**Hand-over after the visit to the chassis-parts plant**

The customer makes welded car subframes and wants an arc welding cell: a six-axis robot arm with torch and wire feed, and a two-axis positioner, both on one floor pallet. Cells are to be moved between lines without being measured in again. We expect 300 a year.

**Work**
- Steel subframe: 1.1 × 0.36 m, 12 kg, four M10 bolts on 250 × 340 mm. It is tilted 60° either way and given half a turn.
- Table load, fixture included: 500 kg, centre of gravity up to 100 mm above the table and 100 mm off its axis.
- Tool load: 12 kg, centre of gravity up to 50 mm beyond the mounting face and 50 mm off its axis.
- Reach, waist axis to wrist centre: at least 1.25 m.
- Axis speeds, waist to tool: 260, 240, 260, 430, 450 and 720°/s. Tilt 120°/s, table 190°/s.
- The wire tip returns to its seam within 0.3 mm.

**Welding**
- 200 A at 60 % duty, 1.2 mm wire from 15 kg S300 spools, gas through 6 mm hose.
- The torch cable must not catch on the work. The line's fitter changes it with hand tools.
- Spatter and grinding dust all day.

**Site**
- Pallet and everything fixed on it: within 1.8 × 1.1 m. Moving parts may overhang inside the fence.
- At most 900 kg. Fork truck with 125 × 50 mm forks, up to 1,100 mm over their outsides. Four M20 floor anchors.
- The customer's cabinet stands apart: 200 V three-phase drives, 24 V, heavy-duty plugs (16B arm, 10B positioner), 35-50 bayonet weld plugs.

**Cost**
- 35,000 euros to build, without cabinet and welding set.

## Design

## What the subframe and the 500 kg ask

The worst table load lies 160 mm (tilt axis to table face) plus 100 mm out, and 100 mm sideways: √(260² + 100²) = 279 mm. Tilting it takes 500 × 9.81 × 0.279 = 1,370 N m. With the table upright, turning it takes 500 × 9.81 × 0.1 = 490 N m.

The arm's worst case is full stretch. Its links are 640 mm and √(700² + 195²) = 727 mm, and the shoulder stands 75 mm out, so the wrist reaches 1,442 mm. I put the waist 940 mm from the tilt axis. The subframe's far corner is then about 1.28 m away in plan.

## Choices that fix the layout

| Question | Chosen | Loses, and why |
|---|---|---|
| Pallet | Welded hollow sections under a 10 mm plate | Solid 100 mm plate: 1.63 × 0.98 × 0.1 × 7,850 = 1,250 kg |
| Tilt support | Table between two uprights | One-sided arm: 4.9 kN at 285 mm puts 1,400 N m across the tilt reducer's bearings |
| Torch cable | Through forearm and wrist | Outside: it loops over the work |
| Wire feeder | On the elbow | On the pedestal: wire pushed past waist, shoulder and elbow |
| Weld return | Copper shaft and brushes | Through the reducer: current pits its bearings. Fixed cable: twists with every table turn |

Two 160 × 90 mm fork tubes, 890 mm apart, run through the pallet. Their openings are 152 × 82 mm.

## Eight drives, few motors

Waist, tilt and table have hollow reducers with the motor beside them, geared 28 to 100. The centre stays free for cables, or for the return shaft. Shoulder and elbow need no passage there, so their motors sit coaxially.

The table alone would do with a 5 N m motor, and at the waist 5.6 N m already loads the reducer fully. The cost aim decides for one 9 N m motor at waist, shoulder, tilt and table: 1,200 a year from one extrusion die, with one pinion and centre gear for all three offset drives.

Gearing is taken at 75 % efficiency. Link weights are estimates.

| Axis | Holding torque needed, N m | Motor × ratio × 0.75, N m | Rated, N m | Top speed / asked, °/s |
|---|---|---|---|---|
| Waist | acceleration only | 9 × 116 → 784 | 490 (reducer) | 274 / 260 |
| Shoulder | about 640 | 9 × 121 → 817 | 780 | 263 / 240 |
| Elbow | about 200 | 2.5 × 121 → 227 | 225 | 263 / 260 |
| Forearm roll | 19 from the tool | 1.3 × 75.3 → 73 | 70 | 478 / 430 |
| Wrist bend | 19 from the tool | 0.5 × 75 → 28 | 24 | 480 / 450 |
| Tool turn | 6 | 0.5 × 41.5 → 16 | 15 | 868 / 720 |
| Tilt | 1,370 plus the cradle | 9 × 262.5 → 1,772 | 1,760 (reducer) | 121 / 120 |
| Table | 490 | 9 × 131 → 886 | 690 | 242 / 190 |

Tilt keeps 390 N m for its own parts; the faceplate takes 31 kg × 9.81 × 0.15 m = 46 N m of that. Peak torque is limited in the amplifiers to what the weakest reducer, bolt circle, key or bearing stands.

## A wrist with a cable through it

The roll spindle has a 50 mm bore and the tool flange 45 mm. The torch cable's conduit runs beside the bend joint, which is carried on one side only. A 40 mm servo is 112 mm long and would not lie in the 100 mm between bend axis and flange, so the tool turn's motor sits in the forearm, beside the wrist bend's. They drive through two hypoid pairs, whose pinions lie in planes 7 mm apart so that each meets only its own wheel. Bending the wrist also turns the tool drive; the controller corrects for that.

Against backlash, two 90 N springs at 54 mm radius wind a split roll gear with 9.7 N m. Shims set the angle gears.

The torch cable ends in plain pins, each held by two set screws. Those at the torch are reached from outside, those at the feeder behind its door.

## Keeping 200 A out of the bearings

200 A at 60 % duty heats like 200 × √0.6 = 155 A without end. Fourteen 2.5 mm² leads carry it at 4.4 A/mm². Many thin leads slide on each other as the waist twists; one thick cable would not.

The faceplate stands on 10 mm of phenolic laminate, with laminate bushes and three 20 mm laminate dowels. At 1,200 N m on an 80 mm radius each dowel sees 5 kN, or 16 MPa. Two 20 × 25 mm brushes carry 20 A/cm² at 200 A. The feeder's rolls sit on a 20 mm laminate plate.

## Castings between two bores

One casting forms both positioner uprights. The tilt reducer locates the cradle endways, and the outer ring of the ball bearing at the other end floats, so length errors do not load it. The fixture disc swings on √(257² + 206²) = 329 mm inside a trough of 337 mm.

The arm's outer links are aluminium, because the shoulder lifts them all. Base and turret are iron, since they load no lifting axis.

| Pieces | Material | Process, and what it asks |
|---|---|---|
| Positioner frame, cradle, tilt case, base, turret | Ductile iron | Sand cast and milled: draft, 3 mm of stock on machined faces |
| Lower arm, elbow, forearm, wrist housing and head | Aluminium A356 | The same; openings to support the cores |
| Pallet, pedestal | Steel S235 | Sawn, laser-cut, welded; pedestal top milled afterwards |
| Motor housings; flanges | Aluminium 6063; 6061 | Extruded; milled, seats in one set-up |
| Motor shafts, roll spindle, cross shaft; steel gears and toothed shafts | C45; 42CrMo4, 16MnCr5 | Turned, ground; hobbed |
| Feeder case, door, encoder caps; elbow cover | PA6-GF30; PC-ABS | Injection moulded: draft, even walls |
| Covers | Sheet steel | Laser-cut, folded |
| Torch body | Copper, brass, stainless steel, laminate | Turned; neck bent with its sleeve and jacket on |

At 300 a year, sand patterns suit the cost aim better than metal dies. Reducers, roll and wrist servos, stators, rotors, brakes, hypoid sets, mitre gears, bearings and connectors are bought.

## Cables, stops and build order

The arm harness rises through the waist in an acetal liner, loops past shoulder and elbow, and is clamped on both sides of each loop. Gas hose and weld leads go with it.

Waist, shoulder and elbow have buffered hard stops. The waist pin sees the drive's peak of 1,225 N m at 122 mm, or 10 kN. An overrun at speed bends it, and it is driven out and renewed; whether it stops the arm first has to be worked out from the arm's energy.

1. Weld the pallet; weld the pedestal and mill its top.
2. Build the positioner: frame, table drive in its cradle, trunnion, tilt drive, faceplate, brushes.
3. Build the waist upside down on the turret, then set it on the pedestal's two pins.
4. Add shoulder drive and lower arm. Build the wrist on the forearm, shimming the angle gears, fit both into the elbow housing, and mount that on the lower arm.
5. Fit feeder, torch, harnesses and covers; fill with grease and oil; zero the axes.

## Check against the customer's list

| Target | Verdict |
|---|---|
| Pallet within 1.8 × 1.1 m | Met: 1.63 × 0.98 m, fixed parts included |
| 900 kg | Met: 768 kg, estimated |
| Reach 1.25 m | Met: 1.44 m |
| Tool load 12 kg | Not shown: the elbow has about a tenth in hand on estimated weights, and the bend's 19 N m leaves out the head. Weights to be summed from the model, then tested |
| Table load 500 kg | Drives suffice: tilt 1,370 N m plus the cradle of 1,760, table 490 of 690. Tilting moment on the reducer bearings and preload in the insulated joint to be worked out, then tested |
| Axis speeds | Met by ratio, elbow and tilt by only 1 %. With the bend's 24 and 30 teeth the tool turn would fall to about 620°/s while the wrist bends at 450°/s, so its own spur stage has 26 and 28: (6,000 × 6 / (11 × 28/26) − 450) / 3.5 = 740°/s, and its 0.5 × 41.5 × 0.75 = 15.6 N m still cover the 6 N m needed |
| Subframe 60° and half a turn | Met: travel is ±135° and ±240°, and the subframe starts 160 + 36 + 10 = 206 mm from the tilt axis, clear of the uprights' 168 mm tops |
| 0.3 mm at the wire, also after a move | Not shown: the gears' backlash at the wire and the pallet's twist on another floor have to be worked out, then tested |
| 200 A at 60 % | Sized; heating to be tested |
| Cable clear of the work, changed by hand | Runs through the arm, but lies open beside the wrist and behind the elbow; clearance and changing to be tested |
| Spatter and dust | Covers and seals fitted; to be tested |
| Forks, anchors, hose, supplies, heavy-duty plugs | Met: 152 × 82 mm openings, forks 890 + 125 = 1,015 mm over their outsides; four 22 mm holes; 6 mm hose; 200 V and 24 V; 16B and 10B |
| S300 spool | Missed: the holder is fitted on the base, but the model has no wire conduit from there to the feeder. Its length and supports have to be worked out, so that it neither kinks nor catches as waist, shoulder and elbow move |
| 35-50 weld plugs | Met by insulated panel sockets: for the torch current on the base, for the return on the front of the near cover. An M10 stud would take only a cable lug, and the cover's sides, 31 mm deep, are too narrow for the socket's 38 mm shell |
| 35,000 euros | Not costed; shared motors and gears and sand castings serve it, but the parts list has yet to be priced |

Weak spots that stay open:
- The torch cable is a wear part. At the wrist's limits it twists 190 + 270 = 460° and bends tighter than it should. The controller has to keep both within the cable maker's limits.
- The split gear's 9.7 N m holds a torch, but not the full tool load's 19 N m, free of backlash in its own mesh; the roll drive's first stage keeps its backlash. That load needs heavier springs, and the first stage's play counts toward the 0.3 mm.
- The subframe overhangs the uprights, so it cannot use the full ±135° of tilt; the controller needs a lower limit for it.
- The fixture disc clears the cast trough by only about 7 mm, which the casting's tolerance must not use up.
- Arm and positioner can collide; only the program and the controller's zones keep them apart. These must be set and tried before release.

design.py (build123d, millimetres) builds the pieces and their assembly, and ends with product, the parts list, where each made piece names the folder of its shop programs. Its other words: bodies: what moves as one, the first standing still; joins: how the copies of a body hold; joints: a tree, each at 0 in the pose drawn; stops: copies that meet at the end of a range; couples: gears, screws, belts and cables; springs: their two ends; cables: drawn only; order: each copy with the way it comes from, and how far; show: about six seconds of the product at work; stands: false if it is held, hung or bolted down; mounted: what a wall, door or bench holds; yearly: how many are made in a year; spec: the ratings, loads, sizes and flows of such a product; drives: what moves each axis; tools: tool points with their payload; harnesses: wires and cables with their ends, holds and runs, cut to length; tolerances: datums, sizes and fits that matter, by piece. Part 1 of 7:

FILE: design.py
"""Arc welding cell: a six-axis hollow-wrist arm and a two-axis positioner on one floor pallet."""
import math
from collections import defaultdict, namedtuple
from contextlib import contextmanager
from functools import cache, wraps

from build123d import *


X, Y, Z = Vector(1, 0, 0), Vector(0, 1, 0), Vector(0, 0, 1)

# ---- Axes. In each link x points forward, y to the robot's left and z up, at the zero pose.
SHOULDER_OUT, SHOULDER_UP, LOWER_ARM, ELBOW_UP, FOREARM, FLANGE_OUT = 75, 450, 640, 195, 700, 100
ROBOT_X, ROBOT_Z, TILT_Z, TABLE_Y = 940, 423, 556, 20
POSE = {"J1": -16, "J2": 32.5, "J3": 0, "J4": 0, "J5": 80, "J6": 0, "P1": 57, "P2": 12}
# The controller counts J3 against the horizon (elbow angle less J2): its -180 to 265, 445 in all, lies inside what J2 and this elbow travel give.
# Arm and positioner share their work space: the program and the controller's interference zones keep torch and links clear of the workpiece.
TRAVEL = {"J1": (-170, 170), "J2": (-90, 160), "J3": (-85, 195), "J4": (-190, 190), "J5": (-140, 140), "J6": (-270, 270), "P1": (-135, 135), "P2": (-240, 240)}

# ---- Shop sizes
STOCK, DRAFT, LEAD_IN, PLAY, TIGHT = 3, 1.5, 0.5, 0.04, 0.009  # on cast faces; degrees; chamfer; off a spigot or shaft; on a bearing seat, k5
FIRM, EASE = 0.02, 0.1  # off a bore that grips an outer ring, N7; on a register that is too large for the boring head
SNUG = 0.02  # off a spigot that centres a motor on its reducer, H7/h6, and off a shaft in a hub
SHEET = 2  # covers and brackets
DOWEL_SLIP = 0.03  # a piece that slides onto a pair of dowels is reamed this much over, with a reamer of the hundredths series
NIP, SHRUNK, CLOSE_MESH = 0.2, 0.02, 0.015  # gap behind a ring that clamps a bearing; on a shaft in a shrunk hub; off each tooth of a mesh that is set at assembly
O_CORD, O_GROOVE = 1.5, (2, 1.2)  # O-rings to ISO 3601, squeezed by a fifth: width and depth of the groove
PITCH = {3: 0.5, 4: 0.7, 5: 0.8, 6: 1, 8: 1.25, 10: 1.5, 12: 1.75, 16: 2, 20: 2.5}
CLEAR = {3: 3.4, 4: 4.5, 5: 5.5, 6: 6.6, 8: 9, 10: 12, 12: 13.5, 16: 18, 20: 22}  # ISO 273, or the next stock drill
HEAD = {3: 5.5, 4: 7, 5: 8.5, 6: 10, 8: 13, 10: 16, 12: 18, 16: 24, 20: 30}  # ISO 4762
KEY_SEAT = {2: 1.2, 3: 1.8, 5: 3, 6: 3.5}  # DIN 6885, depth in the shaft
BEARINGS = {"688": (8, 16, 5), "696": (6, 15, 5), "698": (8, 19, 6), "6900": (10, 22, 6), "7000": (10, 26, 8), "6003": (17, 35, 10), "6205": (25, 52, 15), "6014": (70, 110, 20), "6816": (80, 100, 10), "RA6008": (60, 76, 8)}

# ---- Servo motors: z = 0 is the flange face, the shaft points to -z
Motor = namedtuple("Motor", "name square flats pcd m pilot stator rotor core stack tie_pcd tie_m shield plate front seal end key brake torque peak")
LARGE = Motor("Large", 130, 130, 145, 8, 110, 115, 80, 30, (29, 77), 127, 5, 102, 150, "6205", (22, 35, 7), (19, 30), (6, 20), (100, 32, 88), 9, 27)
MEDIUM = Motor("Medium", 90, 88, 100, 6, 80, 76, 54, 21, (27, 61), 85, 4, 86, 130, "6003", (15, 26, 7), (14, 25), (5, 16), (68, 27, 57), 2.5, 7.5)
MOTOR_FLANGE, MOTOR_PLATE, MOTOR_SPIGOT, MOTOR_PILOT, FRONT_BEARING_Z, SOCKET_BACK, KEY_Z = 14, 8, 2, 4, 5, 11, -7
WINDING_GAP, STATOR_LEDGE, SOCKET_IN = 4, 1, 6  # air between the 200 V end windings and earthed metal; the shoulder that the stator stands on; the power socket's thread
WINDING_Z = MOTOR_FLANGE + MOTOR_SPIGOT + WINDING_GAP
TIE_ROOM = 1  # the tie bolts' holes come from the extrusion die, and are this much wider than the bolts
TIE_ANGLES, BRAKE_LEAD, STATOR_LEAD, BRAKE_SHAFT, BRAKE_KEY = (67.5, 157.5, 247.5, 337.5), -60, 80, 14, (5, 12)
CAP_FLATS, CAP_H, CAP_WALL, CAP_PCD, CAP_EAR, CAP_SOCKET_Z, CAP_BOSS = 72, 36, 3, 79, 4, 22, 42
CAP_FLANGE, CAP_RIB_H, CAP_RIB_PITCH = (76, 87), 24, 10  # across flats and over the screws; a rib on each side of a screw
CAP_TURN = {"P1": 90}  # so that its plug clears the cover's floor
BOARD_D, BOARD_T, BOARD_PCD, BOARD_LIFT, BOARD_HOLES, MAGNET = 52, 1.6, 42, 6, (90, 270), (6, 2.5)
POWER_SOCKET_H, SIGNAL_SOCKET_H, WAVE_WASHER = 14, 12, 1
REAR_ABUTMENT = (22, 2)  # diameter and length: a thicker core is stepped down, so that it bears on the 6003's inner ring only
MAGNET_LIFT, MAGNET_STUB, MOTOR_EARTH = 10, 6, 60  # the brass holder above and in the shaft; angle of the earth screw
Servo = namedtuple("Servo", "square length pcd m pilot shaft reach")  # bought with brake and encoder
SERVO_60, SERVO_40 = Servo(60, 108, 70, 5, 50, 9, 20), Servo(40, 112, 46, 4, 30, 8, 25)
SERVO_KEY, SERVO_KEY_IN = (3, 10), 7  # the key that servo makers give shafts of 8 and 9, and its middle from the shaft's end

# ---- Cycloidal reducers: z = 0 is the case's mounting face, the output is at +z
Reducer = namedtuple("Reducer", "name d flange barrel length spigot case carrier out feed ratio torque")  # case: (pcd, count, M); out: (pcd, M); feed: its motor, or None if hollow; rated N m
POSTS = (40, 80, 160, 200, 280, 320)
WAIST = Reducer("Waist", 222, 40, 186, 66, (184, 5), (203, 8, 8), 170, (123, 12), None, 32.54, 490)
SHOULDER = Reducer("Shoulder", 190, 24, 152, 45, (150, 18), (171, 12, 8), 136, (104, 12), LARGE, 121, 784)
ELBOW = Reducer("Elbow", 145, 20, 114, 39, (112, 14), (130, 8, 6), 100, (70, 10), MEDIUM, 121, 245)
TILT = Reducer("Tilt", 294, 30, 270, 77, (240, 5), (274, 12, 10), 224, (162, 12), None, 73.5, 1760)
TABLE = Reducer("Table", 258, 58, 230, 67, (210, 5), (236, 14, 10), 196, (160, 10), None, 36.75, 980)
SUN_D, SUN_BORE, SUN_FLANGE, SUN_PCD = 62, 50, 84, 70
GEAR_Z, GEAR_FLOOR, DECK, GEAR_ROOM, PINION_ROOM = (-23, -8), 26, 38, 160, 50  # below the mounting face of a hollow reducer
TUBE_D, TUBE_BORE, TUBE_SEAT, TUBE_FLANGE, TUBE_PCD, TUBE_SEAL, TUBE_LINER = 45, 39, 58, 76, 64, (45, 62, 8), 35

# ---- Spur stages: module, pinion, wheel
Stage = namedtuple("Stage", "module pinion wheel")
CENTRE_STAGE, ROLL_FIRST, ROLL_SECOND = Stage(1.5, 28, 100), Stage(0.7, 12, 113), Stage(1, 17, 136)
TWIST_STAGE, MITRE, FEED_STAGE = Stage(1, 20, 70), Stage(1.5, 20, 20), Stage(1, 26, 40)
WRIST_STAGES = {"J5": Stage(0.8, 24, 30), "J6": Stage(0.8, 26, 28)}  # of one centre distance; J6 is geared faster, to keep its speed while J5 bends
ROLL_SHIFT, BEND_HYPOID, TWIST_HYPOID = 0.35, 60, 11


def centres(stage):
    return stage.module * (stage.pinion + stage.wheel) / 2


MOTOR_OFF = centres(CENTRE_STAGE)

# ---- Pallet and pedestal
PALLET_X, PALLET_Y, PALLET_Z, PALLET_T = (-322, 1308), (-368, 612), 100, 10  # far end
BEAM, FORK_W, BEAM_WALL, FORK_X = 90, 160, 4, (48, 938)
RISER, RISER_WALL, RISER_L, RISER_Y = 110, 8, 555, (-240, 236)
FOOT_BOLTS = [(x, y) for x in (-206, 206) for y in (-242, 252)]
ANCHOR_D, ANCHOR_IN, ANCHOR_PITCH, ANCHOR_SLEEVE = 22, 27, 398, (26.9, 2.3)  # for M20 floor anchors; the sleeves are DN20 pipe
ANCHOR_HOLES = [(x, (sum(PALLET_Y) + side * ANCHOR_PITCH) / 2) for x in (PALLET_X[0] + ANCHOR_IN, PALLET_X[1] - ANCHOR_IN) for side in (-1, 1)]
PEDESTAL_FOOT, PEDESTAL_PITCH, COLUMN, PEDESTAL_TOP, FOOT_T, TOP_T = 290, 236, 150, 350, 12, 18
TOP_STOCK, PEDESTAL_M, NUT_BAR_T = 2, 16, 20  # milled off the top after welding
PALLET_W, END_BAY, MIDDLE_BAY = PALLET_Y[1] - PALLET_Y[0], FORK_X[0] - FORK_W / 2 - PALLET_X[0] - BEAM, FORK_X[1] - FORK_X[0] - FORK_W
CABLE_TRAY_X, CABLE_TRAY_Y, CABLE_TRAY_H, CABLE_TRAY_SCREWS = (380, 1250), (310, 610), 100, [(x, y) for x in (455, 1175) for y in (380, 480)]
COLUMN_L = ROBOT_Z - TOP_T - PALLET_Z - FOOT_T

# ---- Base and turret
BASE_X, BASE_W, BASE_H, BASE_TOP, BASE_WALL, BASE_PITCH, BASE_LUG = (-172, 200), 126, 180, 238, 8, 283, 22
# The shoulders, from the box up into the round neck: z, rear, front, half width, corner radius
BASE_ROWS = [(BASE_H, -168, 196, 122.5, 13), (189, -167, 194, 122, 15), (199, -161, 187, 119.5, 22), (214, -143, 169, 115.5, 48), (227, -123, 143, 113, 82), (234, -115, 121, 112.3, 104), (BASE_TOP + STOCK, -112, 112, 112, 111)]
FOOT_DOWELS, WAIST_GRIP = [(-160, -127), (160, 127)], 25
DIAMOND_SHANK, DIAMOND_HEAD = (8, 14), (10, 12)  # diameter and length; its shoulder stands on the pedestal, under a blind hole of the base
PANEL_X, PANEL_T, PANEL_Z = -180, 4, 100  # connector plate
PANEL_SCREWS = [(y, PANEL_Z + z) for y in (-78, 78) for z in (-62, 62)]
MAIN_SOCKET, BATTERY_AT, WELD_INLET, GAS_INLET = (14, 128), (34, 72), (-42, 64), (-56, 130)
# Welding socket 35-50 to EN 60974-12, for a 13 pin: insulating shells (across, front, rear), keyed panel hole (across, width of the notch), brass body (thread, length)
WELD_SHELL, WELD_HOLE, WELD_BODY = (38, 14, 10), (28, 5), (18, 22)
SIZE_16B, SIZE_10B = (103, 32), (83, 32)  # screw pitches of the heavy-duty housings of arm and positioner
BATTERY_SCREWS, BATTERY_LID_SCREWS, BATTERY_DEPTH, CELL_FOOT = (50, 58), [(-25, 0), (25, 0)], 55, -46
BRACKET_SCREWS, BASE_CLIP, SPOOL_SCREWS = [(-46, 97), (-35, 97)], (-68, -56.5, 97), [(0, -20), (0, 20)]
BASE_EARTH, LUG = (PANEL_X, -9, 56), 1
SPOOL_AT, SPOOL_OFF, SPOOL_NECK, SPOOL_D, SPOOL_W = (-60, -136, 124), -40, 42, 330, 118
TURRET_Z, TURRET_T, TURRET_R, WALL_R, WALL_Y = 300, 25, 100, 103, (-72, -41)
EYES = [(112, -52, 548), (-72, 68, 352)]
TURRET_CLIPS = [(-92, 19, 348), (-70, -128, 320)]
TRUNK = 20  # the clips of the arm's harness

# ---- Hard stops, a few degrees beyond the travel of J1, J2 and J3; the other axes end at the controller's limits
STOP_D, STOP_L, STOP_GRIP, BUFFER_D, BUFFER_L = 32, 42, 20, 40, 32  # the elbow's post with its buffer, which either flank of the lower arm meets
# A solid pin in the lower arm, 122 from J2, meets a buffer on the turret at either end: an overrun of 345 J squeezes it 15 with 57 kN, which gives 430 MPa in the pin.
SHOULDER_STOP, STOP_PIN_Y, STOP_BOSS, BUFFER_H = (-22, 120), (-160, -75), 56, 30
SHOULDER_BUFFERS = [(Vector(-44, -91, 378), Z), (Vector(87, -91, 331), X)]  # seat and way out
# A sleeved pin under the turret's front meets either flank of a block on the back of the base. An overrun at speed bends the pin, which is then driven out and renewed.
WAIST_STOP_R, WAIST_STOP_D, WAIST_STOP_Z, WAIST_BUFFER = 122, 20, (281, 339), (24, 28)  # the sleeve: outside and length
STOP_BLOCK_X, STOP_BLOCK_SEAT, STOP_BLOCK_PAD = (-137, -112), 3, 106  # depth of its seat, and width of the base's pad
STOP_BLOCK_FOOT, STOP_BLOCK_ROOT, STOP_BLOCK_NOSE = (90, 20), 32, (14, 44, 63)  # width and height; width; width, from and to
STOP_BLOCK_SCREWS = [(sum(STOP_BLOCK_X) / 2, y) for y in (-33, 33)]

# ---- Ports that fill and drain the grease rooms: mouth and way out
WAIST_PORTS = [(way * r + Z * (BASE_TOP - 13), way) for way, r in ((-Y, 112), (-X, -STOP_BLOCK_X[0]))]
SHOULDER_PORTS = [(way * r + Vector(SHOULDER_OUT, -50, SHOULDER_UP - 13), way) for way, r in ((-X, WALL_R + 3), (X, WALL_R))]
ELBOW_PORTS = [(way * r + way.cross(Y) * 12 - Y * 40, way) for way, r in ((-Z, 80), (-X, 82))]
TILT_PORTS = [(Vector(0, y, -DECK - STOCK), -Z) for y in (-55, 55)]
PORT_FACE = (14, 5)  # spot face where the wall slants

# ---- Lower arm: z, rear, front, outer, inner
ARM_ROWS = [(0, -72, 72, -158, -117), (110, -77, 54, -160, -116), (210, -85, 36, -159, -112), (320, -93, 24, -156, -105), (430, -93, 21, -152, -100), (540, -84, 33, -147, -99), (LOWER_ARM, -58, 54, -143, -99)]
ARM_PARTING, ARM_WALL, ARM_WEB, ARM_PAD_Y, ARM_PAD_X, ARM_PAD_Z = -132, 7, 20, -163, -34, (215, 455)
ARM_HUBS = [(0, 82, -166, -113), (LOWER_ARM, 66, -150, -95)]  # z, radius, outer face, inner face
ARM_TOOLING, ARM_USER_HOLES = [SHOULDER_STOP, (-68, 464)], [(-68, 412), (-68, 464)]
ARM_CORE_D, ARM_CORE_HOLES = 34, [(ARM_PAD_X, z) for z in (275, 395)]  # small and round, in the thick pad: the box stays closed for the waist's torque
ARM_SCREWS = [(ARM_PAD_X + x, z) for x in (-30, 30) for z in (232, 335, 438)]

# ---- Elbow housing: x, then half width and height of the keel, the knee, the shoulder, the neck and the crown, and the radius of knee and shoulder
ELBOW_ROWS = [(70, (62, -65), (80, -22), (80, 229), (40, 285), (31, 303), 40), (178, (60, 11), (80, 54), (80, 226), (40, 283), (31, 303), 40), (194, (58, 26), (79.3, 72), (79.3, 225), (39, 279), (29, 297), 45),
              (212, (54, 62), (77.8, 108), (77.8, 225), (38, 273), (26, 286), 50), (228, (45, 102), (75, 148), (75, 225), (38, 268), (23, 275), 50), (243, (34, 126), (70, 166), (70, 222), (35, 259), (21, 264), 50)]
ELBOW_X, ELBOW_SIDE, ELBOW_TOP, EAR_Y, EAR_R, EAR_TOP, EAR_BACK = (106, 228), 80, ELBOW_ROWS[0][5][1], (-60, -30), 80, 60, -86
ELBOW_STOP, ELBOW_CHEEK, CHEEK_H = (122, -ELBOW_SIDE, 44), 61, 12  # two cheeks reach forward beside the front ring
CROSS_HOLE, SIGHT_GLASS, SIGHT_WAY = (180, 103), Vector(178, 52, 263), Vector(0.1, 0.83, 0.55).normalized()
ROLL_LID_T, ROLL_ROOM, ROLL_BEARINGS, ROLL_BORE, RING_D, RING_H = 14, 138, (138, 214), 50, 138, 20
RING_PCD, RING_LOBES, LOBE_R = 142, (64, 116, 244, 296), 10
ROLL_AXIS = Vector(0, 0, ELBOW_UP)
ROLL_COUNTER = ROLL_AXIS + (-Z * centres(ROLL_SECOND)).rotate(Axis.X, 10)
ROLL_MOTOR = ROLL_COUNTER + (-Y * centres(ROLL_FIRST)).rotate(Axis.X, 8)
ROLL_LID_SCREWS = [(s * y, z) for s in (-1, 1) for y, z in ((34, 272), (70, 156))] + [(62, 76), (-6, 70), (-70, 104)]
ROLL_LID_DOWELS, ROLL_DRAIN = [(0, 277), (68, 110)], [(Vector(ELBOW_X[0] - ROLL_LID_T, 13, 84), -X)]
ROLL_GEAR_PCD, ROOT_X, ROOT_D, ROOT_PCD, SHIM = 71, 254, 112, 98, 0.5
ROLL_WHEEL_X, ROLL_GEAR_X, ROLL_HUB, ROLL_SHOULDER, MOTOR_SPACER, STEADY_X = (112, 119), (121, 133), 83, ROLL_BEARINGS[0] - SHIM, 14, 124
SCISSOR_T, SCISSOR_R, SCISSOR_PIN, SCISSOR_SLOT, SCISSOR_SPRING = 4.4, 54, 5, 8.5, (1.4, 8, 16)  # the spring: wire, outside, fitted length
SETTING_HOLES = (60, 120)  # through both halves of the scissor gear; they line up when the teeth do
COVER_RIM = [(216, 181), (162, 205), (107, 204), (78, 168), (80, 46), (105, 8), (147, 5), (182, 24), (228, 103), (226, 149)]
COVER_CREST = [(164, 127, 182), (120, 127, 184), (121, 127, 75), (192, 122, 54), (204, 124, 82), (205, 112, 166)]
COVER_SCREWS, LOOP_SCREWS = [(118, 192), (125, 40)], [(152, 74), (168, 72)]
LOOP_CLIP, ELBOW_CLIP, TRAY_CLIP = (160, -ELBOW_SIDE - 24, 88.5), (122, ELBOW_SIDE, 84), (4, 48, EAR_R + 4)

# ---- Forearm: x, y0, y1, z0, z1, corner radius on the beam side and on the conduit side
FORE_ROWS = [(248, -62, 62, -62, 62, 60, 60), (290, -84, 59, -62, 66, 46, 56), (335, -106, 57, -63, 71, 28, 52), (385, -110, 55, -66, 72, 23, 50), (430, -113, 54, -66, 71, 20, 49),
             (475, -115, 53, -64, 69, 18, 48), (520, -118, 52, -63, 66, 15, 47), (565, -121, 51, -62, 63, 12, 46)]
FORE_WALL, FORE_END, BEAM_Y, HATCH_Y, HATCH_X = 6, 562, -34, -116, (345, 465)
BRIDGE_X, BRIDGE_Y, BRIDGE_SCREWS = 345, BEAM_Y - FORE_WALL - SHEET, [(403, 0), (413, 0)]
MOUTH = [(400, -90), (422, 0, 120), (446, 50, 60), (515, 90), (600, 90), (600, -90)]
HATCH_SCREWS = [(x, z) for x in (HATCH_X[0] + 8, HATCH_X[1] - 8) for z in (-33, 33)]

# ---- Wrist, about the wrist centre
WRIST_X, WRIST_PLATE_T, WRIST_GRIP, WRIST_Y, WRIST_R, WRIST_LID_T, WRIST_ROOT, WRIST_PARTING = -130, 8, 10, (-122, -77), 50, 12, 63, -100
WRIST_SECTION = [(BEAM_Y - 1, 1.5 - WRIST_ROOT, 6), (BEAM_Y - 1, WRIST_ROOT - 1.5, 6), (WRIST_Y[0], WRIST_ROOT, 6), (WRIST_Y[0], -WRIST_ROOT, 6)]
WRIST_SCREWS, WRIST_DOWELS = [(y, z) for y in (-70, -108) for z in (-56, 56)], [(-88, -54), (-88, 54)]
# Each hypoid pinion lies in a plane of its own, on its own wheel and 7 from the other: y, z
PINIONS, WHEEL_T, WHEEL_D, WHEEL_WEB = {"J5": (-98, 21), "J6": (-105, -21)}, {"J5": 7.5, "J6": 11}, 66, 4
WHEEL_PCD, WHEEL_PILOT, WHEEL_DOWELS, WHEEL_SLOT, HUB_FACE = 35, 25, (30,), (5.02, 6), -7.99  # the hub is faced 0.01 under its measured bearing ring, so the J5 wheel lies flat on both
PINION_END, PINION_KEY, PINION_FLOOR, PINION_BEARINGS, PINION_COLLAR, NUT_M = -122.5, -116.5, -111, (-102, -56), -48, 28
PINION_SPAN, GEAR_RING = PINION_BEARINGS[1] - PINION_BEARINGS[0] - BEARINGS["7000"][2], 8
PINION_WASHER = (4.3, 12, 2)  # hardened: with the end screw at 3 N m it holds the thrust that draws a pinion toward its wheel
WRIST_MOTORS, WRIST_MOTOR_Y = {axis: (y + centres(WRIST_STAGES[axis]), z) for axis, (y, z) in PINIONS.items()}, -80
SEAL_RING_D, SEAL_RING_T, SEAL_RING_PCD, WRIST_SEAL, HUB_D, HUB_PCD, LID_PCD = 94, 8, 85, (65, 75, 5), 76, 66, 84
RING_LIP, FLANGE_PIN, TWIST_PILOT = 1, [90], 76
# Along the shafts of the mitre gears, from their apex. A ring nut holds each shaft's front bearing both ways, and its rear bearing floats.
# Every angle gear stands on a shim, picked to give the mounting distance that is etched on the gear.
MITRE_FACE, MITRE_BACK, MITRE_END, MITRE_KEY, MITRE_KEY_Z = 12, 27.5, 12.5, (2, 12), 20
CROSS_BEARINGS, CROSS_WHEEL, CROSS_KEY_Z = (28, 81), (64, 76), 69
BEARING_NUT_M, BEARING_NUT_L, BEARING_NUT_NOSE, TWIST_NUT_X = 20, 9.5, 3.5, 48
HUB_END = -2 - BEARING_NUT_L
LID_SPIGOT, LID_RECESS, LID_PORT = 2.5, 4, (0, 28, -WRIST_LID_T)  # the port drains the wrist through the room behind the J6 wheel
HEAD_X, HEAD_R, HEAD_Y, HEAD_LID_T, TWIST_Y = (50, 72), 50, (-62, -22), 10, -centres(TWIST_STAGE)
HEAD_BACK, HEAD_HALF, HEAD_COVER_SCREWS = 43, 48, [(-29, -34), (-29, 34)]
HEAD_SECTION = [(HEAD_R, -HEAD_R, 49.5), (HEAD_R, HEAD_R, 49.5), (-26, HEAD_R, 46), (-63, 16, 14), (-63, -16, 14), (-26, -HEAD_R, 46)]
HEAD_DOWELS, HUB_SCREWS, TWIST_BEARINGS, WRIST_BORE, TWIST_PCD = [(0, -44), (0, 44)], (70, 115, 160, 200, 245, 290), (31, 52), 45, 53
HUB_SEAT = HEAD_Y[1] - 4.2
TWIST_SPACER = (8.1, 10.8, TWIST_BEARINGS[0] - MITRE_BACK - SHIM)
WRIST_PORT, HEAD_PORT = [(Vector(0, -101.5, WRIST_R), Z)], [(Vector(-HEAD_BACK, sum(HEAD_Y) / 2, 0), -X)]  # the filler; the vent, through which the mitre gears' mesh is seen

# ---- Torch, from the flange face
MOUNT_D, MOUNT_L, MOUNT_RING_L, MOUNT_PCD, INSULATOR_END = 88, 68, 23, 76, 145
# Both ends of the torch cable are plain pins: two set screws in dimples lock each against the cable's twist and press it on its bore for the current
FITTING_L, FITTING_SHANK, FITTING_NOSE, FITTING_LOCKS, DIMPLE = 26, (16, 22), (12, 29), (9, 17), 1.5  # diameter, and length from the shoulder
FITTING_RING = FITTING_NOSE[1] - 3
# Holder, neck and diffuser are live and shut in
HOLDER, HOLDER_D, HOLDER_LOCK, NECK_CLAMP, NECK_KEY, NECK_SOCKET, SOCKET_D = (64, 122), 30, 99, 102, 115, (130, 162), 22
CORE_D, CORE_BORE, CORE_START, CORE_END, CORE_DIMPLE, SLEEVE_END, MICA = 12, 6, 94, 35, 0.8, 25, (15, 19, 20)  # ends count from the bend
OLIVE_D, OLIVE_CONE, NECK_NUT_M = 18.6, 3.5, 24  # a compression ring grips the neck's jacket all round
NECK_D, NECK_WALL, NECK_START, NECK_RUN, NECK_R, NECK_BEND, NECK_END = 16, 1, 134, 48, 70, 45, 21
NOZZLE, NOZZLE_SEAT, STICK_OUT, WIRE_D, TIP_BACK = (42, 96), 54, 15, 1.2, 66

# ---- Wire feeder, in the elbow's frame
FEEDER_X, FEEDER_Y, FEEDER_Z, FEEDER_WALL, DOOR_Y = (-283, -75), (-85, 20), (92, 307), 3, 70
DOOR_SCREWS, DOOR_BUMP, DOOR_GRIP = [(x, z) for x in (-254, -117) for z in (154, 267)], (-188, 199), (-228, -140)
DOOR_WINDOW = [(FEEDER_Y[1], 132), (60, 135, 3), (60, 269, 3), (FEEDER_Y[1], 272)]  # behind the front panel
FEEDER_SCREWS, TRAY_SCREWS = [(-245, -50), (-170, -50), (-245, 6), (-100, 6)], (-75, -45)
DRIVE_Y, FEED_X, ROLL_D, PRESS_D, LEVER, GUIDE_X = (-36, -16), -185, 36, 30, 24, (-255, -112)
GROOVE, FRONT_T, BLOCK_Y, BLOCK_TOP, BLOCK_LUG = 1.4, 3, 18, 24, 15  # the wire lies in a 60 degree groove of each feed roll
FEED_Z, PRESS_Z, BAR_Z = ELBOW_UP - WIRE_D + GROOVE - ROLL_D / 2, ELBOW_UP + (WIRE_D + PRESS_D) / 2, 262
ROLLS_X = [FEED_X - centres(FEED_STAGE), FEED_X + centres(FEED_STAGE)]
FEED_PILOT = 20  # centres the feed motor, and so its pinion between the two rolls
FEEDER_SOCKET, FEEDER_SOCKET_H, FEEDER_WELD, FEEDER_GAS = (45, 256), 22, (-48, 248), (45, 150)  # an M23 socket, which no motor's plug fits
ROLL_BUSH, ROLL_BUSH_Z = (10.05, 12, 15), 4.5  # ISO 3547, as pressed in: bore, outside, length; it lies under the roll's groove
PRESSURE_SPRING = (1.2, 8, 25.4)  # wire, outside, fitted length
TENSION_THREAD, TENSION_PIN, ARM_SWING = 40, 20, (-0.9, 6.6)  # a pressure arm swings from its roll to the tension screw's pin
CENTRE_SCREWS, BLOCK_FRONT, LINER_START, DRIVE_T = [(FEED_X, z) for z in (130, 140)], 31, -18, DRIVE_Y[1] - DRIVE_Y[0]
LINER, LINER_GRIP = (1.6, 4), 0.03  # a liner's springy end is pushed into its seat
FRONT_ROOM = 0.6  # of the front panel's holes on the case's four moulded bosses
FRONT_SCREWS, HANDLE_LUGS, HANDLE_D, HANDLE_AT, HANDLE_LUG_L = [(y, z) for y in (-64, 6) for z in (140, 276)], [(-213, 0), (-103, 0)], 6, (12, 6), 24
HANDLE_L = HANDLE_LUGS[1][0] - HANDLE_LUGS[0][0] + HANDLE_LUG_L
INSERTS, INSERT_BOSS, FEEDER_FOOT = {4: (5, 5), 6: (7, 8)}, {4: 9.2, 6: 14.5}, EAR_R + 4  # heat-set brass inserts by thread: hole and length; their bosses

# ---- Positioner: frame in the cell's axes, cradle and table about the crossing of P1 and P2
FRAME_Z, SILL_H, SILL_X, SILL_Y, WEB_X, RIB_TOP = PALLET_Z + RISER, 42, 248, ((-282, -182), (184, 294)), 160, 560
TROUGH = [(-244, 240, 100), (-92, 337, 200), (132, 337, 200), (284, 240, 100)]  # round the swing of hood and fixture disc: y, distance from P1, blend
NEAR_Y, NEAR_R, FAR_Y, FAR_R, TILT_FACE, CASE_PCD = (-285, -245), 136, (292, 325), 168, 305, 316
CASE_ANGLES, EYE_BOSS, FAR_SPOT = range(30, 360, 30), (0, -266, 712), (0, 310, TILT_Z + FAR_R)
TRUNNION_Y, TRUNNION_BORE, TRUNNION_PCD = (-283, -228), 40, 55
NEAR_COVER_SCREWS = [(s * x, z) for s in (-1, 1) for x, z in ((101, 248), (101, 353), (101, 458), (101, 609), (45, 671))]
NEAR_COVER, NEAR_COVER_Y = [(90, 215), (90, 623), (50, 661)], -316
FAR_COVER_X, FAR_COVER_Y, FAR_COVER_Z, FAR_COVER_SCREWS = 110, 552, (384, 672), (502, 610)
BOX_X, BOX_Z, BOX_H, BOX_BACK = -176, 320, 124, (FAR_Y[1] + 76, 470)
BOX_LID_SCREWS, BOX_FOOT_SCREWS = ([(x, BOX_Z + z) for z in (-40, 40)] for x in (-160, 124))
BOX_SCREWS, BOX_SOCKET = [(-140, BOX_Z - 40), (-140, BOX_Z + 40)], (FAR_Y[1] + 39, BOX_Z)
CRADLE_R, CRADLE_Z, CRADLE_X, CRADLE_FLOOR, CRADLE_END, CRADLE_FLANGE, CRADLE_BLANK = 137, (25, 63), (-88, 105), -42, (-262, 212), 118, (-6, 152, -45)
HOOD_X, HOOD_Y, HOOD_END, HOOD_SCREWS = (-69, 95), (-190, 58), -292, ((-174,), (-128, 20))
TABLE_PAIRS, PAIR_ANGLE, TABLE_SUNK = (18, 54, 126, 162, 198, 342), 5, (255, 285)  # the table reducer's screws stand in pairs, but for the two under the motor
FACEPLATE_D, FACEPLATE_Z, DISC_D, DISC_T, POST_PCD, POST_D, POST_H, POST_COUNT = 500, (140, 160), 514, 10, 472, 16, 36, 12
TABLE_TOP, TABLE_DOWEL, TABLE_DOWEL_IN, TABLE_SLOT = CRADLE_Z[1] + TABLE.length, (20, 40), 12, (20.08, 26)
RETURN_D, RETURN_END, RETURN_PCD, BRUSH_Z, BRUSH, BRUSH_BACK, PIGTAIL_Y = 30, -38, 50, (8, -21), (20, 25), 42, 62  # weld return
HOLDER_X, HOLDER_Y, BRUSH_HOLDER_H, TERMINAL_X, TERMINAL_Z = 26, (18, 58), 63, 56, (8, 20)
TERMINAL_SCREWS, TERMINAL_LUGS, RETURN_CLIP = [(y, sum(TERMINAL_Z) / 2) for y in (33, 42)], [(49, 51), (35, 51), (44, 25)], (87, -24, CRADLE_Z[0])
BRUSH_SPRING, RETURN_SOCKET = (1.2, 14, 12), (-33, 300)  # the socket: x and z on the near cover's front, before the upright's recess
FRAME_CLIP = (14, NEAR_Y[0], 490)  # holds the return cable under the trunnion, clear of the cover: only its length along P1 twists
HOLDER_SCREWS, TILT_CLIP, CRADLE_CLIP = [(-19, 51), (19, 51)], (-60, 22, -DECK - STOCK), (-52, 40, CRADLE_Z[0])
TABLE_PORTS, FRAME_EARTH = [(Vector(x, 0, CRADLE_Z[0]), -Z) for x in (-55, 55)], (-90, FAR_Y[1], 270)

# ---- Workpiece: half of its plan (x, y, radius) and of its seam (y, z, half thickness, radius)
WORK_SCREWS, WORK_LEAN, WORK_SHEET, WORK_END = [(x, y) for x in (-125, 125) for y in (-170, 170)], 6, 3, 503
WORK_PLAN = [(-62, 200, 120), (-116, 350, 150), (-114, WORK_END, 0), (-72, WORK_END, 0), (-72, 372, 44), (30, 350, 100), (164, 442, 50), (168, WORK_END, 0), (200, WORK_END, 0), (190, 424, 80), (84, 306, 200), (10, 200, 90)]
WORK_SEAM = [(290, 54, 25, 70), (360, 100, 31, 100), (WORK_END + 10, 126, 27, 0)]
WORK_BUSHES, WORK_BUSH, WORK_BRACKET_Y = [(-134, 121, 66), (155, 127, 50)], (50, 60, 66), (244, 290)  # the bushes: x, z and length; bore, tube and rim


# ======== Features. Each works on the open BuildPart and notes its sizes for the machine programs. "way" points out of the metal.
NOTED, FEATURES = [], {}


def piece(make):
    """Builds a piece once, and keeps the list of its features."""
    @cache
    @wraps(make)
    def built(*sizes):
        first = len(NOTED)
        part = make(*sizes)
        FEATURES[make.__name__, sizes] = NOTED[first:]
        del NOTED[first:]
        return part
    return built


def note(kind, **sizes):
    NOTED.append(dict(kind=kind, **sizes))


def facing(point, way):
    """The plane through a point that looks along way."""
    across = Y if abs(way.X) > 0.9 else X
    return Plane(Vector(point), x_dir=across - way * across.dot(way), z_dir=way)


def across(axis, at):
    """The sketch plane across an axis: (y, z), (x, z) or (x, y)."""
    return facing(axis * at, -Y if axis == Y else axis)


def spots(axis, at, points):
    return [across(axis, at).from_local_coords(tuple(p)) for p in points]


def circle_of(centre, way, pcd, angles, start=0):
    """Points on a bolt circle: a count, or a list of angles."""
    angles = [start + 360 * k / angles for k in range(angles)] if isinstance(angles, int) else angles
    return [facing(centre, way).from_local_coords(polar(pcd / 2, a)) for a in angles]


def polar(r, angle):
    return r * math.cos(math.radians(angle)), r * math.sin(math.radians(angle))


def rect(u0, u1, v0, v1, r=0):
    return [(u0, v0, r), (u1, v0, r), (u1, v1, r), (u0, v1, r)]


def square(w, h=None, r=0, at=(0, 0)):
    return rect(at[0] - w / 2, at[0] + w / 2, at[1] - (h or w) / 2, at[1] + (h or w) / 2, r)


def corners_of(w, h=None, at=(0, 0)):
    return [p[:2] for p in square(w, h, 0, at)]


def octagon(flats, diagonal=None, r=0):
    a, b = flats / 2, (diagonal or flats) / math.sqrt(2) - flats / 2
    return [(u, v, r) for u, v in ((a, -b), (a, b), (b, a), (-b, a), (-a, b), (-a, -b), (-b, -a), (b, -a))]


def mirrored(half):
    """The corners (u, v, radius) of one side, and the same at -u."""
    return half + [(-u, v, r) for u, v, r in half[::-1]]


def outline(points):
    """A face on XY from corners (u, v) or (u, v, radius), or a disc from a diameter."""
    if not isinstance(points, list):
        return Face(Wire.make_circle(points / 2))
    edges, ends = [], []
    for before, here, after in zip(points[-1:] + points, points, points[1:] + points[:1]):
        corner, r = Vector(*here[:2]), here[2] if len(here) > 2 else 0
        a, b = (Vector(*before[:2]) - corner).normalized(), (Vector(*after[:2]) - corner).normalized()
        half = math.radians(a.get_angle(b)) / 2
        ends.append((corner + a * (r / math.tan(half)), corner + b * (r / math.tan(half))))
        if r:
            edges.append(Edge.make_three_point_arc(ends[-1][0], corner + (a + b).normalized() * (r / math.sin(half) - r), ends[-1][1]))
    edges += [Edge.make_line(p[1], q[0]) for p, q in zip(ends, ends[1:] + ends[:1]) if (p[1] - q[0]).length > 1e-6]
    face = Face(Wire(edges))
    return face if face.normal_at().Z > 0 else -face


def prism(axis, lo, hi, points, at=(0, 0), mode=Mode.ADD):
    return extrude(across(axis, lo) * Pos(*at) * outline(points), hi - lo, dir=axis, mode=mode)


def rod(point, way, d, length, mode=Mode.ADD):
    add(Solid.make_cylinder(d / 2, length, facing(point, way)), mode=mode)


def skin(axis, rows, ruled=True):
    """A loft through (station, outline) rows."""
    return Solid.make_loft([(across(axis, at) * outline(points)).outer_wire() for at, points in rows], ruled)


def drafted(axis, parting, ends, points, edge=0, at=(0, 0), draft=DRAFT):
    """An outline drawn from the parting to one or two ends, with draft and rounded end edges."""
    with BuildPart() as lump:
        for end in ends:
            way = axis * math.copysign(1, end - parting)
            base = across(axis, parting) * Pos(*at) * outline(points)
            half = Solid.extrude_taper(base if base.normal_at().dot(way) > 0 else -base, axis * (end - parting), draft)
            add(half.fillet(edge, half.faces().sort_by(Axis((0, 0, 0), way))[-1].edges()) if edge else half)
    return lump.part


def creases(shape):
    """The edges at which two faces meet at an angle."""
    normals = defaultdict(list)
    for face in shape.faces():
        for edge in face.edges():
            normals[edge].append(face.normal_at(edge @ 0.5))
    return [edge for edge, pair in normals.items() if len(pair) == 2 and pair[0].get_angle(pair[1]) > 20]


def meeting(shape, *lumps):
    """The creases of a shape that lie on each of these lumps."""
    return [edge for edge in creases(shape) if all(lump.shell().distance_to(edge @ 0.5) < 0.01 for lump in lumps)]


def blended(body, lump, r):
    """Two shapes as one, with a fillet where they meet."""
    both = body + lump
    return both.fillet(r, meeting(both, lump, body))


def carved(edge, **views):
    """What the outlines seen along x, y and z share, with all edges rounded."""
    with BuildPart() as lump:
        for k, (name, points) in enumerate(views.items()):
            prism({"x": X, "y": Y, "z": Z}[name], -900, 900, points, mode=Mode.INTERSECT if k else Mode.ADD)
        fillet(creases(lump.part), edge)
    return lump.part


def plate(axis, lo, hi, points, at=(0, 0)):
    note("plate", axis=axis, lo=lo, hi=hi, points=points, at=at)
    prism(axis, lo, hi, points, at)


def window(axis, lo, hi, points, at=(0, 0)):
    """A cut-out right through a plate or a profile."""
    note("window", axis=axis, lo=lo, points=points, at=at)
    prism(axis, lo, hi, points, at, Mode.SUBTRACT)


def turned(start, outside, inside=None, edge=LEAD_IN):
    """A revolve about Z from steps (diameter, to z) or tapers (from diameter, to diameter, to z); outer corners are chamfered."""
    def side(steps):
        points, z = [], start
        for *d, end in steps:
            points += [p for p in ((d[0] / 2, z), (d[-1] / 2, end)) if p not in points[-1:]]
            z = end
        return points
    loop, profile = [Vector(*p) for p in side(outside) + side(inside or [(0, outside[-1][-1])])[::-1]], []
    for before, here, after in zip(loop[-1:] + loop, loop, loop[1:] + loop[:1]):
        a, b = before - here, after - here
        c = min(edge, math.floor(4 * min(a.length, b.length)) / 10)
        sharp = c and here.X > 0 and b.cross(a).Z > 0 and abs(a.dot(b)) < 1e-9
        profile += [here + a.normalized() * c, here + b.normalized() * c] if sharp else [here]
    note("turned", profile=[(p.X, p.Y) for p in profile])
    revolve(Plane.XZ * outline([(p.X, p.Y) for p in profile]), Axis.Z)


def holes(kind, points, way, d, depth, **more):
    note(kind, points=[Vector(p) for p in points], way=way, d=d, depth=depth, **more)
    add([Solid.make_cylinder(d / 2, depth, facing(p, -way)) for p in points], mode=Mode.SUBTRACT)


def drill(points, way, d, depth):
    holes("drill", points, way, d, depth)


def ream(points, way, d, depth):
    holes("ream", points, way, d, depth)


def dimple(points, way, d, depth, kind="dimple"):
    """Blind holes with the drill's point."""
    holes(kind, points, way, d, depth)
    add([Solid.make_cone(d / 2, 0, 0.3 * d, facing(Vector(p) - way * depth, -way)) for p in points], mode=Mode.SUBTRACT)


def tooling(points, way, d, depth):
    """Holes by which a casting is screwed to the mill's table"""
    dimple(points, way, d, depth, "tooling")


def tap(points, way, m, depth, pitch=None):
    holes("tap", points, way, m, depth, pitch=pitch or PITCH[m])


def thread(m, pitch, lo, hi):
    """An outside thread about Z, cut from hi; it is left plain."""
    note("thread", d=m, pitch=pitch, lo=lo, hi=hi)


def ports(mouths, reach):
    """M10 x 1 for taper plugs; a long way goes on as a smaller hole."""
    for mouth, way in mouths:
        if reach > 20:
            drill([mouth], way, 5, reach)
        tap([mouth], way, 10, 12 if reach > 20 else reach, 1)


def port_face(mouth, way):
    holes("counterbore", [mouth + way * PORT_FACE[1]], way, *PORT_FACE)


def register(d):
    return d + EASE * (d > 100)


def clear(seats, way, m, depth, sunk=0):
    """Clearance holes under the seats of screw heads, with counterbores above them."""
    if sunk:
        holes("counterbore", [Vector(p) + way * sunk for p in seats], way, HEAD[m] + (0.5 if m < 6 else 1), sunk)
    drill(seats, way, CLEAR[m], depth)


def bore(mouth, way, steps, cored=0, lead=LEAD_IN):
    """A stepped bore: (diameter, depth from the mouth), with a lead-in."""
    note("bore", at=Vector(mouth), way=way, steps=steps, cored=cored, lead=lead)
    profile, top = [(0, 0), (steps[0][0] / 2 + lead, 0)][:2 if lead else 1], lead
    for d, depth in steps:
        profile += [(d / 2, -top), (d / 2, -depth)]
        top = depth
    place = facing(mouth, way)
    revolve(place.location * (Plane.XZ * outline(profile + [(0, -top)])), Axis(place.origin, way), mode=Mode.SUBTRACT)


def pocket(floor, way, size, depth, r=10.5, cored=0):
    """A milled seat above a point: round (diameter) or oblong (width, height)."""
    note("pocket", at=Vector(floor), way=way, size=size, depth=depth, r=r, cored=cored)
    extrude(facing(floor, way) * outline(square(*size, r) if isinstance(size, tuple) else size), depth, dir=way, mode=Mode.SUBTRACT)


def skim(centre, way, w, h, depth=STOCK + 1, walled=False):
    """An open face, taken down with the face mill; if it is walled, the cutter keeps between its long sides."""
    note("skim", at=Vector(centre), way=way, size=(w, h), depth=depth, walled=walled)
    extrude(facing(centre, way) * outline(square(w, h)), depth, dir=way, mode=Mode.SUBTRACT)


def spigot(foot, way, d, height):
    note("spigot", at=Vector(foot), way=way, d=d, height=height)
    place = facing(foot, way)
    revolve(place.location * (Plane.XZ * outline([(0, 0), (d / 2, 0), (d / 2, height - LEAD_IN), (d / 2 - LEAD_IN, height), (0, height)])), Axis(place.origin, way))


def key_seat(d, z, key):
    """A DIN 6885 seat on the +x side of a shaft along Z, about z."""
    width, length = key
    note("slot", at=Vector(d / 2 - KEY_SEAT[width], 0, z), way=X, along=Z, width=width, length=length, depth=KEY_SEAT[width])
    extrude(across(X, d / 2 - KEY_SEAT[width]) * outline(square(width, length, width / 2, (0, z))), width, dir=X, mode=Mode.SUBTRACT)


def flat(d, z, width=6):
    """A flat for a set screw on the +x side of a shaft along Z."""
    note("slot", at=Vector(d / 2 - 0.5, 0, z), way=X, along=Y, width=width, length=d + width, depth=0.5)
    prism(X, d / 2 - 0.5, d, square(d, width, 0, (0, z)), mode=Mode.SUBTRACT)


def radial_slot(floor, width, length, depth):
    """A slot above a point, along the radius from Z: it holds a dowel sideways only."""
    along = Vector(floor.X, floor.Y).normalized()
    note("slot", at=floor, way=Z, along=along, width=width, length=length, depth=depth)
    extrude(Plane(floor, along, Z) * outline(square(length, width, width / 2)), depth, dir=Z, mode=Mode.SUBTRACT)


def keyway(d, width, lo, hi):
    top = d / 2 + width - KEY_SEAT[width] + 0.3
    note("keyway", width=width, top=top, lo=lo, hi=hi)
    prism(Z, lo, hi, rect(0, top, -width / 2, width / 2), mode=Mode.SUBTRACT)


def hexagon(flats):
    return [polar(flats / math.sqrt(3), 60 * k) for k in range(6)]


def hex_socket(flats, lo, hi):
    note("hex", flats=flats, lo=lo, hi=hi)
    prism(Z, lo, hi, hexagon(flats), mode=Mode.SUBTRACT)


def slot(floor, width, length, depth):
    """Round-ended, along y and open toward +z."""
    note("slot", at=Vector(floor), way=Z, along=Y, width=width, length=length, depth=depth)
    prism(Z, floor[2], floor[2] + depth, square(width, length, width / 2, floor[:2]), mode=Mode.SUBTRACT)


def tip(module, count, shift=0):
    return module * (count + 2 + 2 * shift)


def tooth_gap(module, count, shift, backlash):
    """The gap between two 20 degree involute teeth, about +x."""
    pitch_r, angle = module * count / 2, math.radians(20)
    base, root, top = pitch_r * math.cos(angle), pitch_r + module * (shift - 1.25), pitch_r + module * (shift + 1.05)

    def flank(r, side):
        roll = math.acos(min(base / r, 1))
        half = (module * (math.pi / 2 - 2 * shift * math.tan(angle)) + backlash) / (2 * pitch_r) + math.tan(roll) - roll - math.tan(angle) + angle
        return Vector(*polar(r, side * math.degrees(half)))
    low = max(base, root)
    edges = [Edge.make_three_point_arc(*(flank(r, s) for r in (low, (low + top) / 2, top))) for s in (-1, 1)]
    edges += [Edge.make_line(flank(root, -1), flank(root, 1)), Edge.make_three_point_arc(flank(top, -1), (top, 0), flank(top, 1))]
    edges += [Edge.make_line(flank(root, s), flank(low, s)) for s in (-1, 1) if low > root]
    return Face(Wire(edges))


def teeth(module, count, lo, hi, shift=0, backlash=None):
    """Spur teeth about Z, one of them on +x."""
    backlash = backlash or round(0.05 * module, 2)
    note("teeth", module=module, count=count, lo=lo, hi=hi, shift=shift, backlash=backlash)
    gap = Solid.extrude(Pos(0, 0, lo) * tooth_gap(module, count, shift, backlash), Z * (hi - lo))
    with PolarLocations(0, count, 180 / count):
        add(gap, mode=Mode.SUBTRACT)


def strip(axis, t, nodes):
    """Folded sheet: nodes (u, v, from, to) give its middle line across the axis and its extent along it; bends have an inner radius of t."""
    spot = lambda p, w: across(axis, w).from_local_coords((p.X, p.Y))
    points, r, panels, solids = [Vector(*n[:2]) for n in nodes], 1.5 * t, [], []
    runs = [(b - a).normalized() for a, b in zip(points, points[1:])]
    turns = [0, *(math.atan2(a.cross(b).Z, a.dot(b)) for a, b in zip(runs, runs[1:])), 0]
    for k, run in enumerate(runs):
        left = Z.cross(run)
        a, b = points[k] + run * (r * math.tan(abs(turns[k]) / 2)), points[k + 1] - run * (r * math.tan(abs(turns[k + 1]) / 2))
        p, q, up = a - left * (t / 2), b - left * (t / 2), spot(left, 0)
        solids.append(Solid.extrude(Face(Wire.make_polygon([spot(p, nodes[k][2]), spot(q, nodes[k + 1][2]), spot(q, nodes[k + 1][3]), spot(p, nodes[k][3])])), up * t))
        panels.append(dict(origin=spot(p, 0), run=spot(run, 0), up=up, length=(b - a).length, turn=math.degrees(turns[k + 1]), start=nodes[k][2:], end=nodes[k + 1][2:]))
        if abs(turns[k + 1]) > 1e-6:
            side = math.copysign(1, turns[k + 1])
            end = Face(Wire.make_polygon([spot(q, nodes[k + 1][2]), spot(q, nodes[k + 1][3]), spot(q, nodes[k + 1][3]) + up * t, spot(q, nodes[k + 1][2]) + up * t]))
            solids.append(Solid.revolve(end, abs(panels[-1]["turn"]), Axis(spot(b + left * (r * side), 0), across(axis, 0).z_dir * side)))
    note("strip", axis=axis, t=t, panels=panels)
    add(solids)


# ======== Standard parts
@piece
def make_screw(m, length):
    with BuildPart() as screw:
        turned(-length, [(m, 0), (HEAD[m], m)], edge=m / 12)
        extrude(Pos(0, 0, m) * outline([polar(0.48 * m, 60 * k) for k in range(6)]), -0.55 * m, mode=Mode.SUBTRACT)
    return screw.part

@piece
def make_set_screw(m, length):
    with BuildPart() as screw:
        turned(-length, [(m, 0)], edge=m / 10)
        prism(Z, -m / 2, 0, [polar(0.28 * m, 60 * k) for k in range(6)], mode=Mode.SUBTRACT)
    return screw.part


@piece
def make_nut(m, flats, height):
    with BuildPart() as nut:
        prism(Z, 0, height, hexagon(flats))
        Hole(m / 2)
    return nut.part


@piece
def make_insert(m):
    d, length = INSERTS[m]
    with BuildPart() as insert:
        turned(-length, [(d, 0)], [(m, 0)], edge=0)
    return insert.part


@piece
def make_lock_nut():
    with BuildPart() as nut:  # DIN 981 KM0
        turned(0, [(13.5, 18, 1), (18, 4)], [(10, 4)], edge=0)
        with PolarLocations(9, 4):
            Box(3, 3, 10, mode=Mode.SUBTRACT)
    return nut.part


@piece
def make_sleeve(inner, outer, length):
    """Washers, spacers, dowels, cells and magnets."""
    with BuildPart() as sleeve:
        turned(0, [(outer, length)], [(inner, length)], edge=0.3)
    return sleeve.part


@piece
def make_spring(wire, outer, length):
    with BuildPart() as spring:
        turned(0, [(outer, length)], [(outer - 2 * wire, length)], edge=0)
    return spring.part


@piece
def make_o_ring(d):
    with BuildPart() as ring:
        Torus((d + O_CORD) / 2, O_CORD / 2)
    return ring.part


@piece
def make_key(width, length):
    with BuildPart() as key:
        prism(X, 0, width, square(width, length, width / 2))
    return key.part


@piece
def make_bearing_ring(size, outer):
    """The row of balls or rollers is drawn as a ridge in the outer ring."""
    d, big, w = BEARINGS[size]
    split, ridge = d / 2 + (big - d) * (0.16 if d < 50 else 0.22), min(w / 4, (big - d) / 12)
    track = [(split, 0), (split, w / 2 - ridge), (split - ridge, w / 2), (split, w / 2 + ridge), (split, w)]
    with BuildPart() as ring:
        revolve(Plane.XZ * outline([(r + 0.05, z) for r, z in track] + [(big / 2, w), (big / 2, 0)] if outer else track + [(d / 2, w), (d / 2, 0)]), Axis.Z)
    return ring.part


@piece
def make_seal(d, big, w):
    """A lip seal with its air side on z = 0."""
    lip = [(0.93, 0), (1, 0.1), (1, 1), (0.72, 1), (0.72, 0.3), (0.35, 0.3), (0.35, 0.9), (0.2, 0.9), (0, 0.7), (0.2, 0.3), (0.2, 0)]
    with BuildPart() as seal:
        revolve(Plane.XZ * outline([(d / 2 + a * (big - d) / 2, b * w) for a, b in lip]), Axis.Z)
    return seal.part


@piece
def make_eye_bolt():
    with BuildPart() as eye:  # DIN 580 M10
        turned(-17, [(10, 0), (25, 4), (25, 16, 8)])
        with Locations(Plane.XZ.shift_origin((0, 0, 23))):
            Torus(17.5, 5)
    return eye.part


@piece
def make_plug(m, head, height):
    """Oil plugs and the sight glass."""
    with BuildPart() as plug:
        turned(-8, [(m, 0), (head, height)])
        prism(Z, height - 2, height, [polar(0.3 * m, 60 * k) for k in range(6)], mode=Mode.SUBTRACT)
    return plug.part


def clip_centre(d):
    return Vector(-d / 2 - 9, 0, d / 2 + 2.5)


@piece
def make_clip(d):
    """A lined P-clip about its screw; the bundle runs along y."""
    centre = clip_centre(d)
    with BuildPart() as clip:
        prism(Z, 0, 2, [(centre.X, -7.5), (7, -7.5, 5), (7, 7.5, 5), (centre.X, 7.5)])
        prism(Y, -7.5, 7.5, d + 4.9, (centre.X, centre.Z))
        prism(Y, -7.5, 7.5, d, (centre.X, centre.Z), Mode.SUBTRACT)
        drill([(0, 0, 2)], Z, 6.4, 2)
    return clip.part


@piece
def make_round_socket(m, inside, collar, barrel, height):
    """A screw-in panel socket or gas union; the panel's face is z = 0."""
    with BuildPart() as socket:
        turned(-inside, [(m, 0), (collar, 3), (barrel, height)], [(0, height - 1), (barrel - 3, height)] if m > 10 else [(4, height)], edge=0.3)
    return socket.part


@piece
def make_weld_socket():
    (shell, front, _), (hole, notch), (m, length) = WELD_SHELL, WELD_HOLE, WELD_BODY
    with BuildPart() as socket:  # the body in its front shell, whose key takes the bayonet's twist; the panel's face is z = 0
        turned(-length, [(m, -7), (hole - 0.2, 0), (shell, 5), (shell, shell - 6, front)], [(0, front - 4), (13, front - 2), (22, front)])  # the bore for the 13 pin is drawn shallow
        prism(Z, -SHEET, 0, rect(m / 2, hole / 2 + 1.8, 0.1 - notch / 2, notch / 2 - 0.1))  # no deeper than the thinnest panel
        tap([-Z * length], -Z, 8, 13)
    return socket.part


@piece
def make_socket_shell():
    shell, _, rear = WELD_SHELL
    with BuildPart() as ring:
        turned(0, [(shell, rear)], [(WELD_HOLE[0], 6), (WELD_BODY[0] + 0.2, rear)])
    return ring.part


def weld_window(lo, hi, at, axis=X):
    """The keyed hole for a welding socket, in a plate across an axis."""
    r, half = WELD_HOLE[0] / 2, WELD_HOLE[1] / 2
    start = math.degrees(math.asin(half / r))
    step = (180 - start) / 4
    ring = [(*polar(r / math.cos(math.radians(step)), start + step * k), r) for k in (1, 3, 5, 7)]
    window(axis, lo, hi, [polar(r, start), *ring, polar(r, -start), (r + 2, -half), (r + 2, half)], at)


@piece
def make_main_socket(screws):
    pitch = screws[0]
    with BuildPart() as socket:
        prism(Z, 0, 5, square(pitch + 10, 43, 4))  # bulkhead housing
        prism(Z, -8, 0, square(pitch - 19, 34, 3))
        prism(Z, 5, 28, square(pitch - 10, 37, 5))
        prism(Z, 14, 28, square(pitch - 16, 31, 3), mode=Mode.SUBTRACT)
        for side in (-1, 1):  # locking levers
            prism(Y, side * 20 - 1.5, side * 20 + 1.5, rect(-30, 30, 12, 22, 4))
        clear(spots(Z, 5, corners_of(*screws)), Z, 4, 5)
    return socket.part


@piece
def make_battery_box():
    with BuildPart() as box:
        prism(Z, -BATTERY_DEPTH, 0, square(44, 44, 4))
        prism(Z, 0, 5, square(60, 66, 4))
        for at in corners_of(16):
            prism(Z, CELL_FOOT - 5, 5, 15, at, Mode.SUBTRACT)
            add(Solid.make_cone(5, 3, 5, facing((*at, CELL_FOOT - 5), Z)))  # contact spring, 10 long when free
        clear(spots(Z, 5, corners_of(*BATTERY_SCREWS)[::2]), Z, 4, 5)
        tap(spots(Z, 5, BATTERY_LID_SCREWS), Z, 3, 5)
    return box.part


@piece
def make_battery_lid():
    with BuildPart() as lid:
        prism(Z, 0, 2, square(60, 48, 4))
        for at in corners_of(16):  # the ends of two bridges, which put the cells in series
            prism(Z, -0.7, 0, 8, at)
        clear(spots(Z, 2, BATTERY_LID_SCREWS), Z, 3, 2)
    return lid.part


# ======== Servo motors
def motor_ties(motor, z):
    return circle_of((0, 0, z), Z, motor.tie_pcd, TIE_ANGLES)


def shaft_end(motor):
    return motor.plate + MOTOR_PLATE + BOARD_LIFT - 2.5 - MAGNET_LIFT


def motor_earth(motor):
    return Vector(*polar(motor.brake[2] / 2, MOTOR_EARTH), motor.shield - MOTOR_SPIGOT)
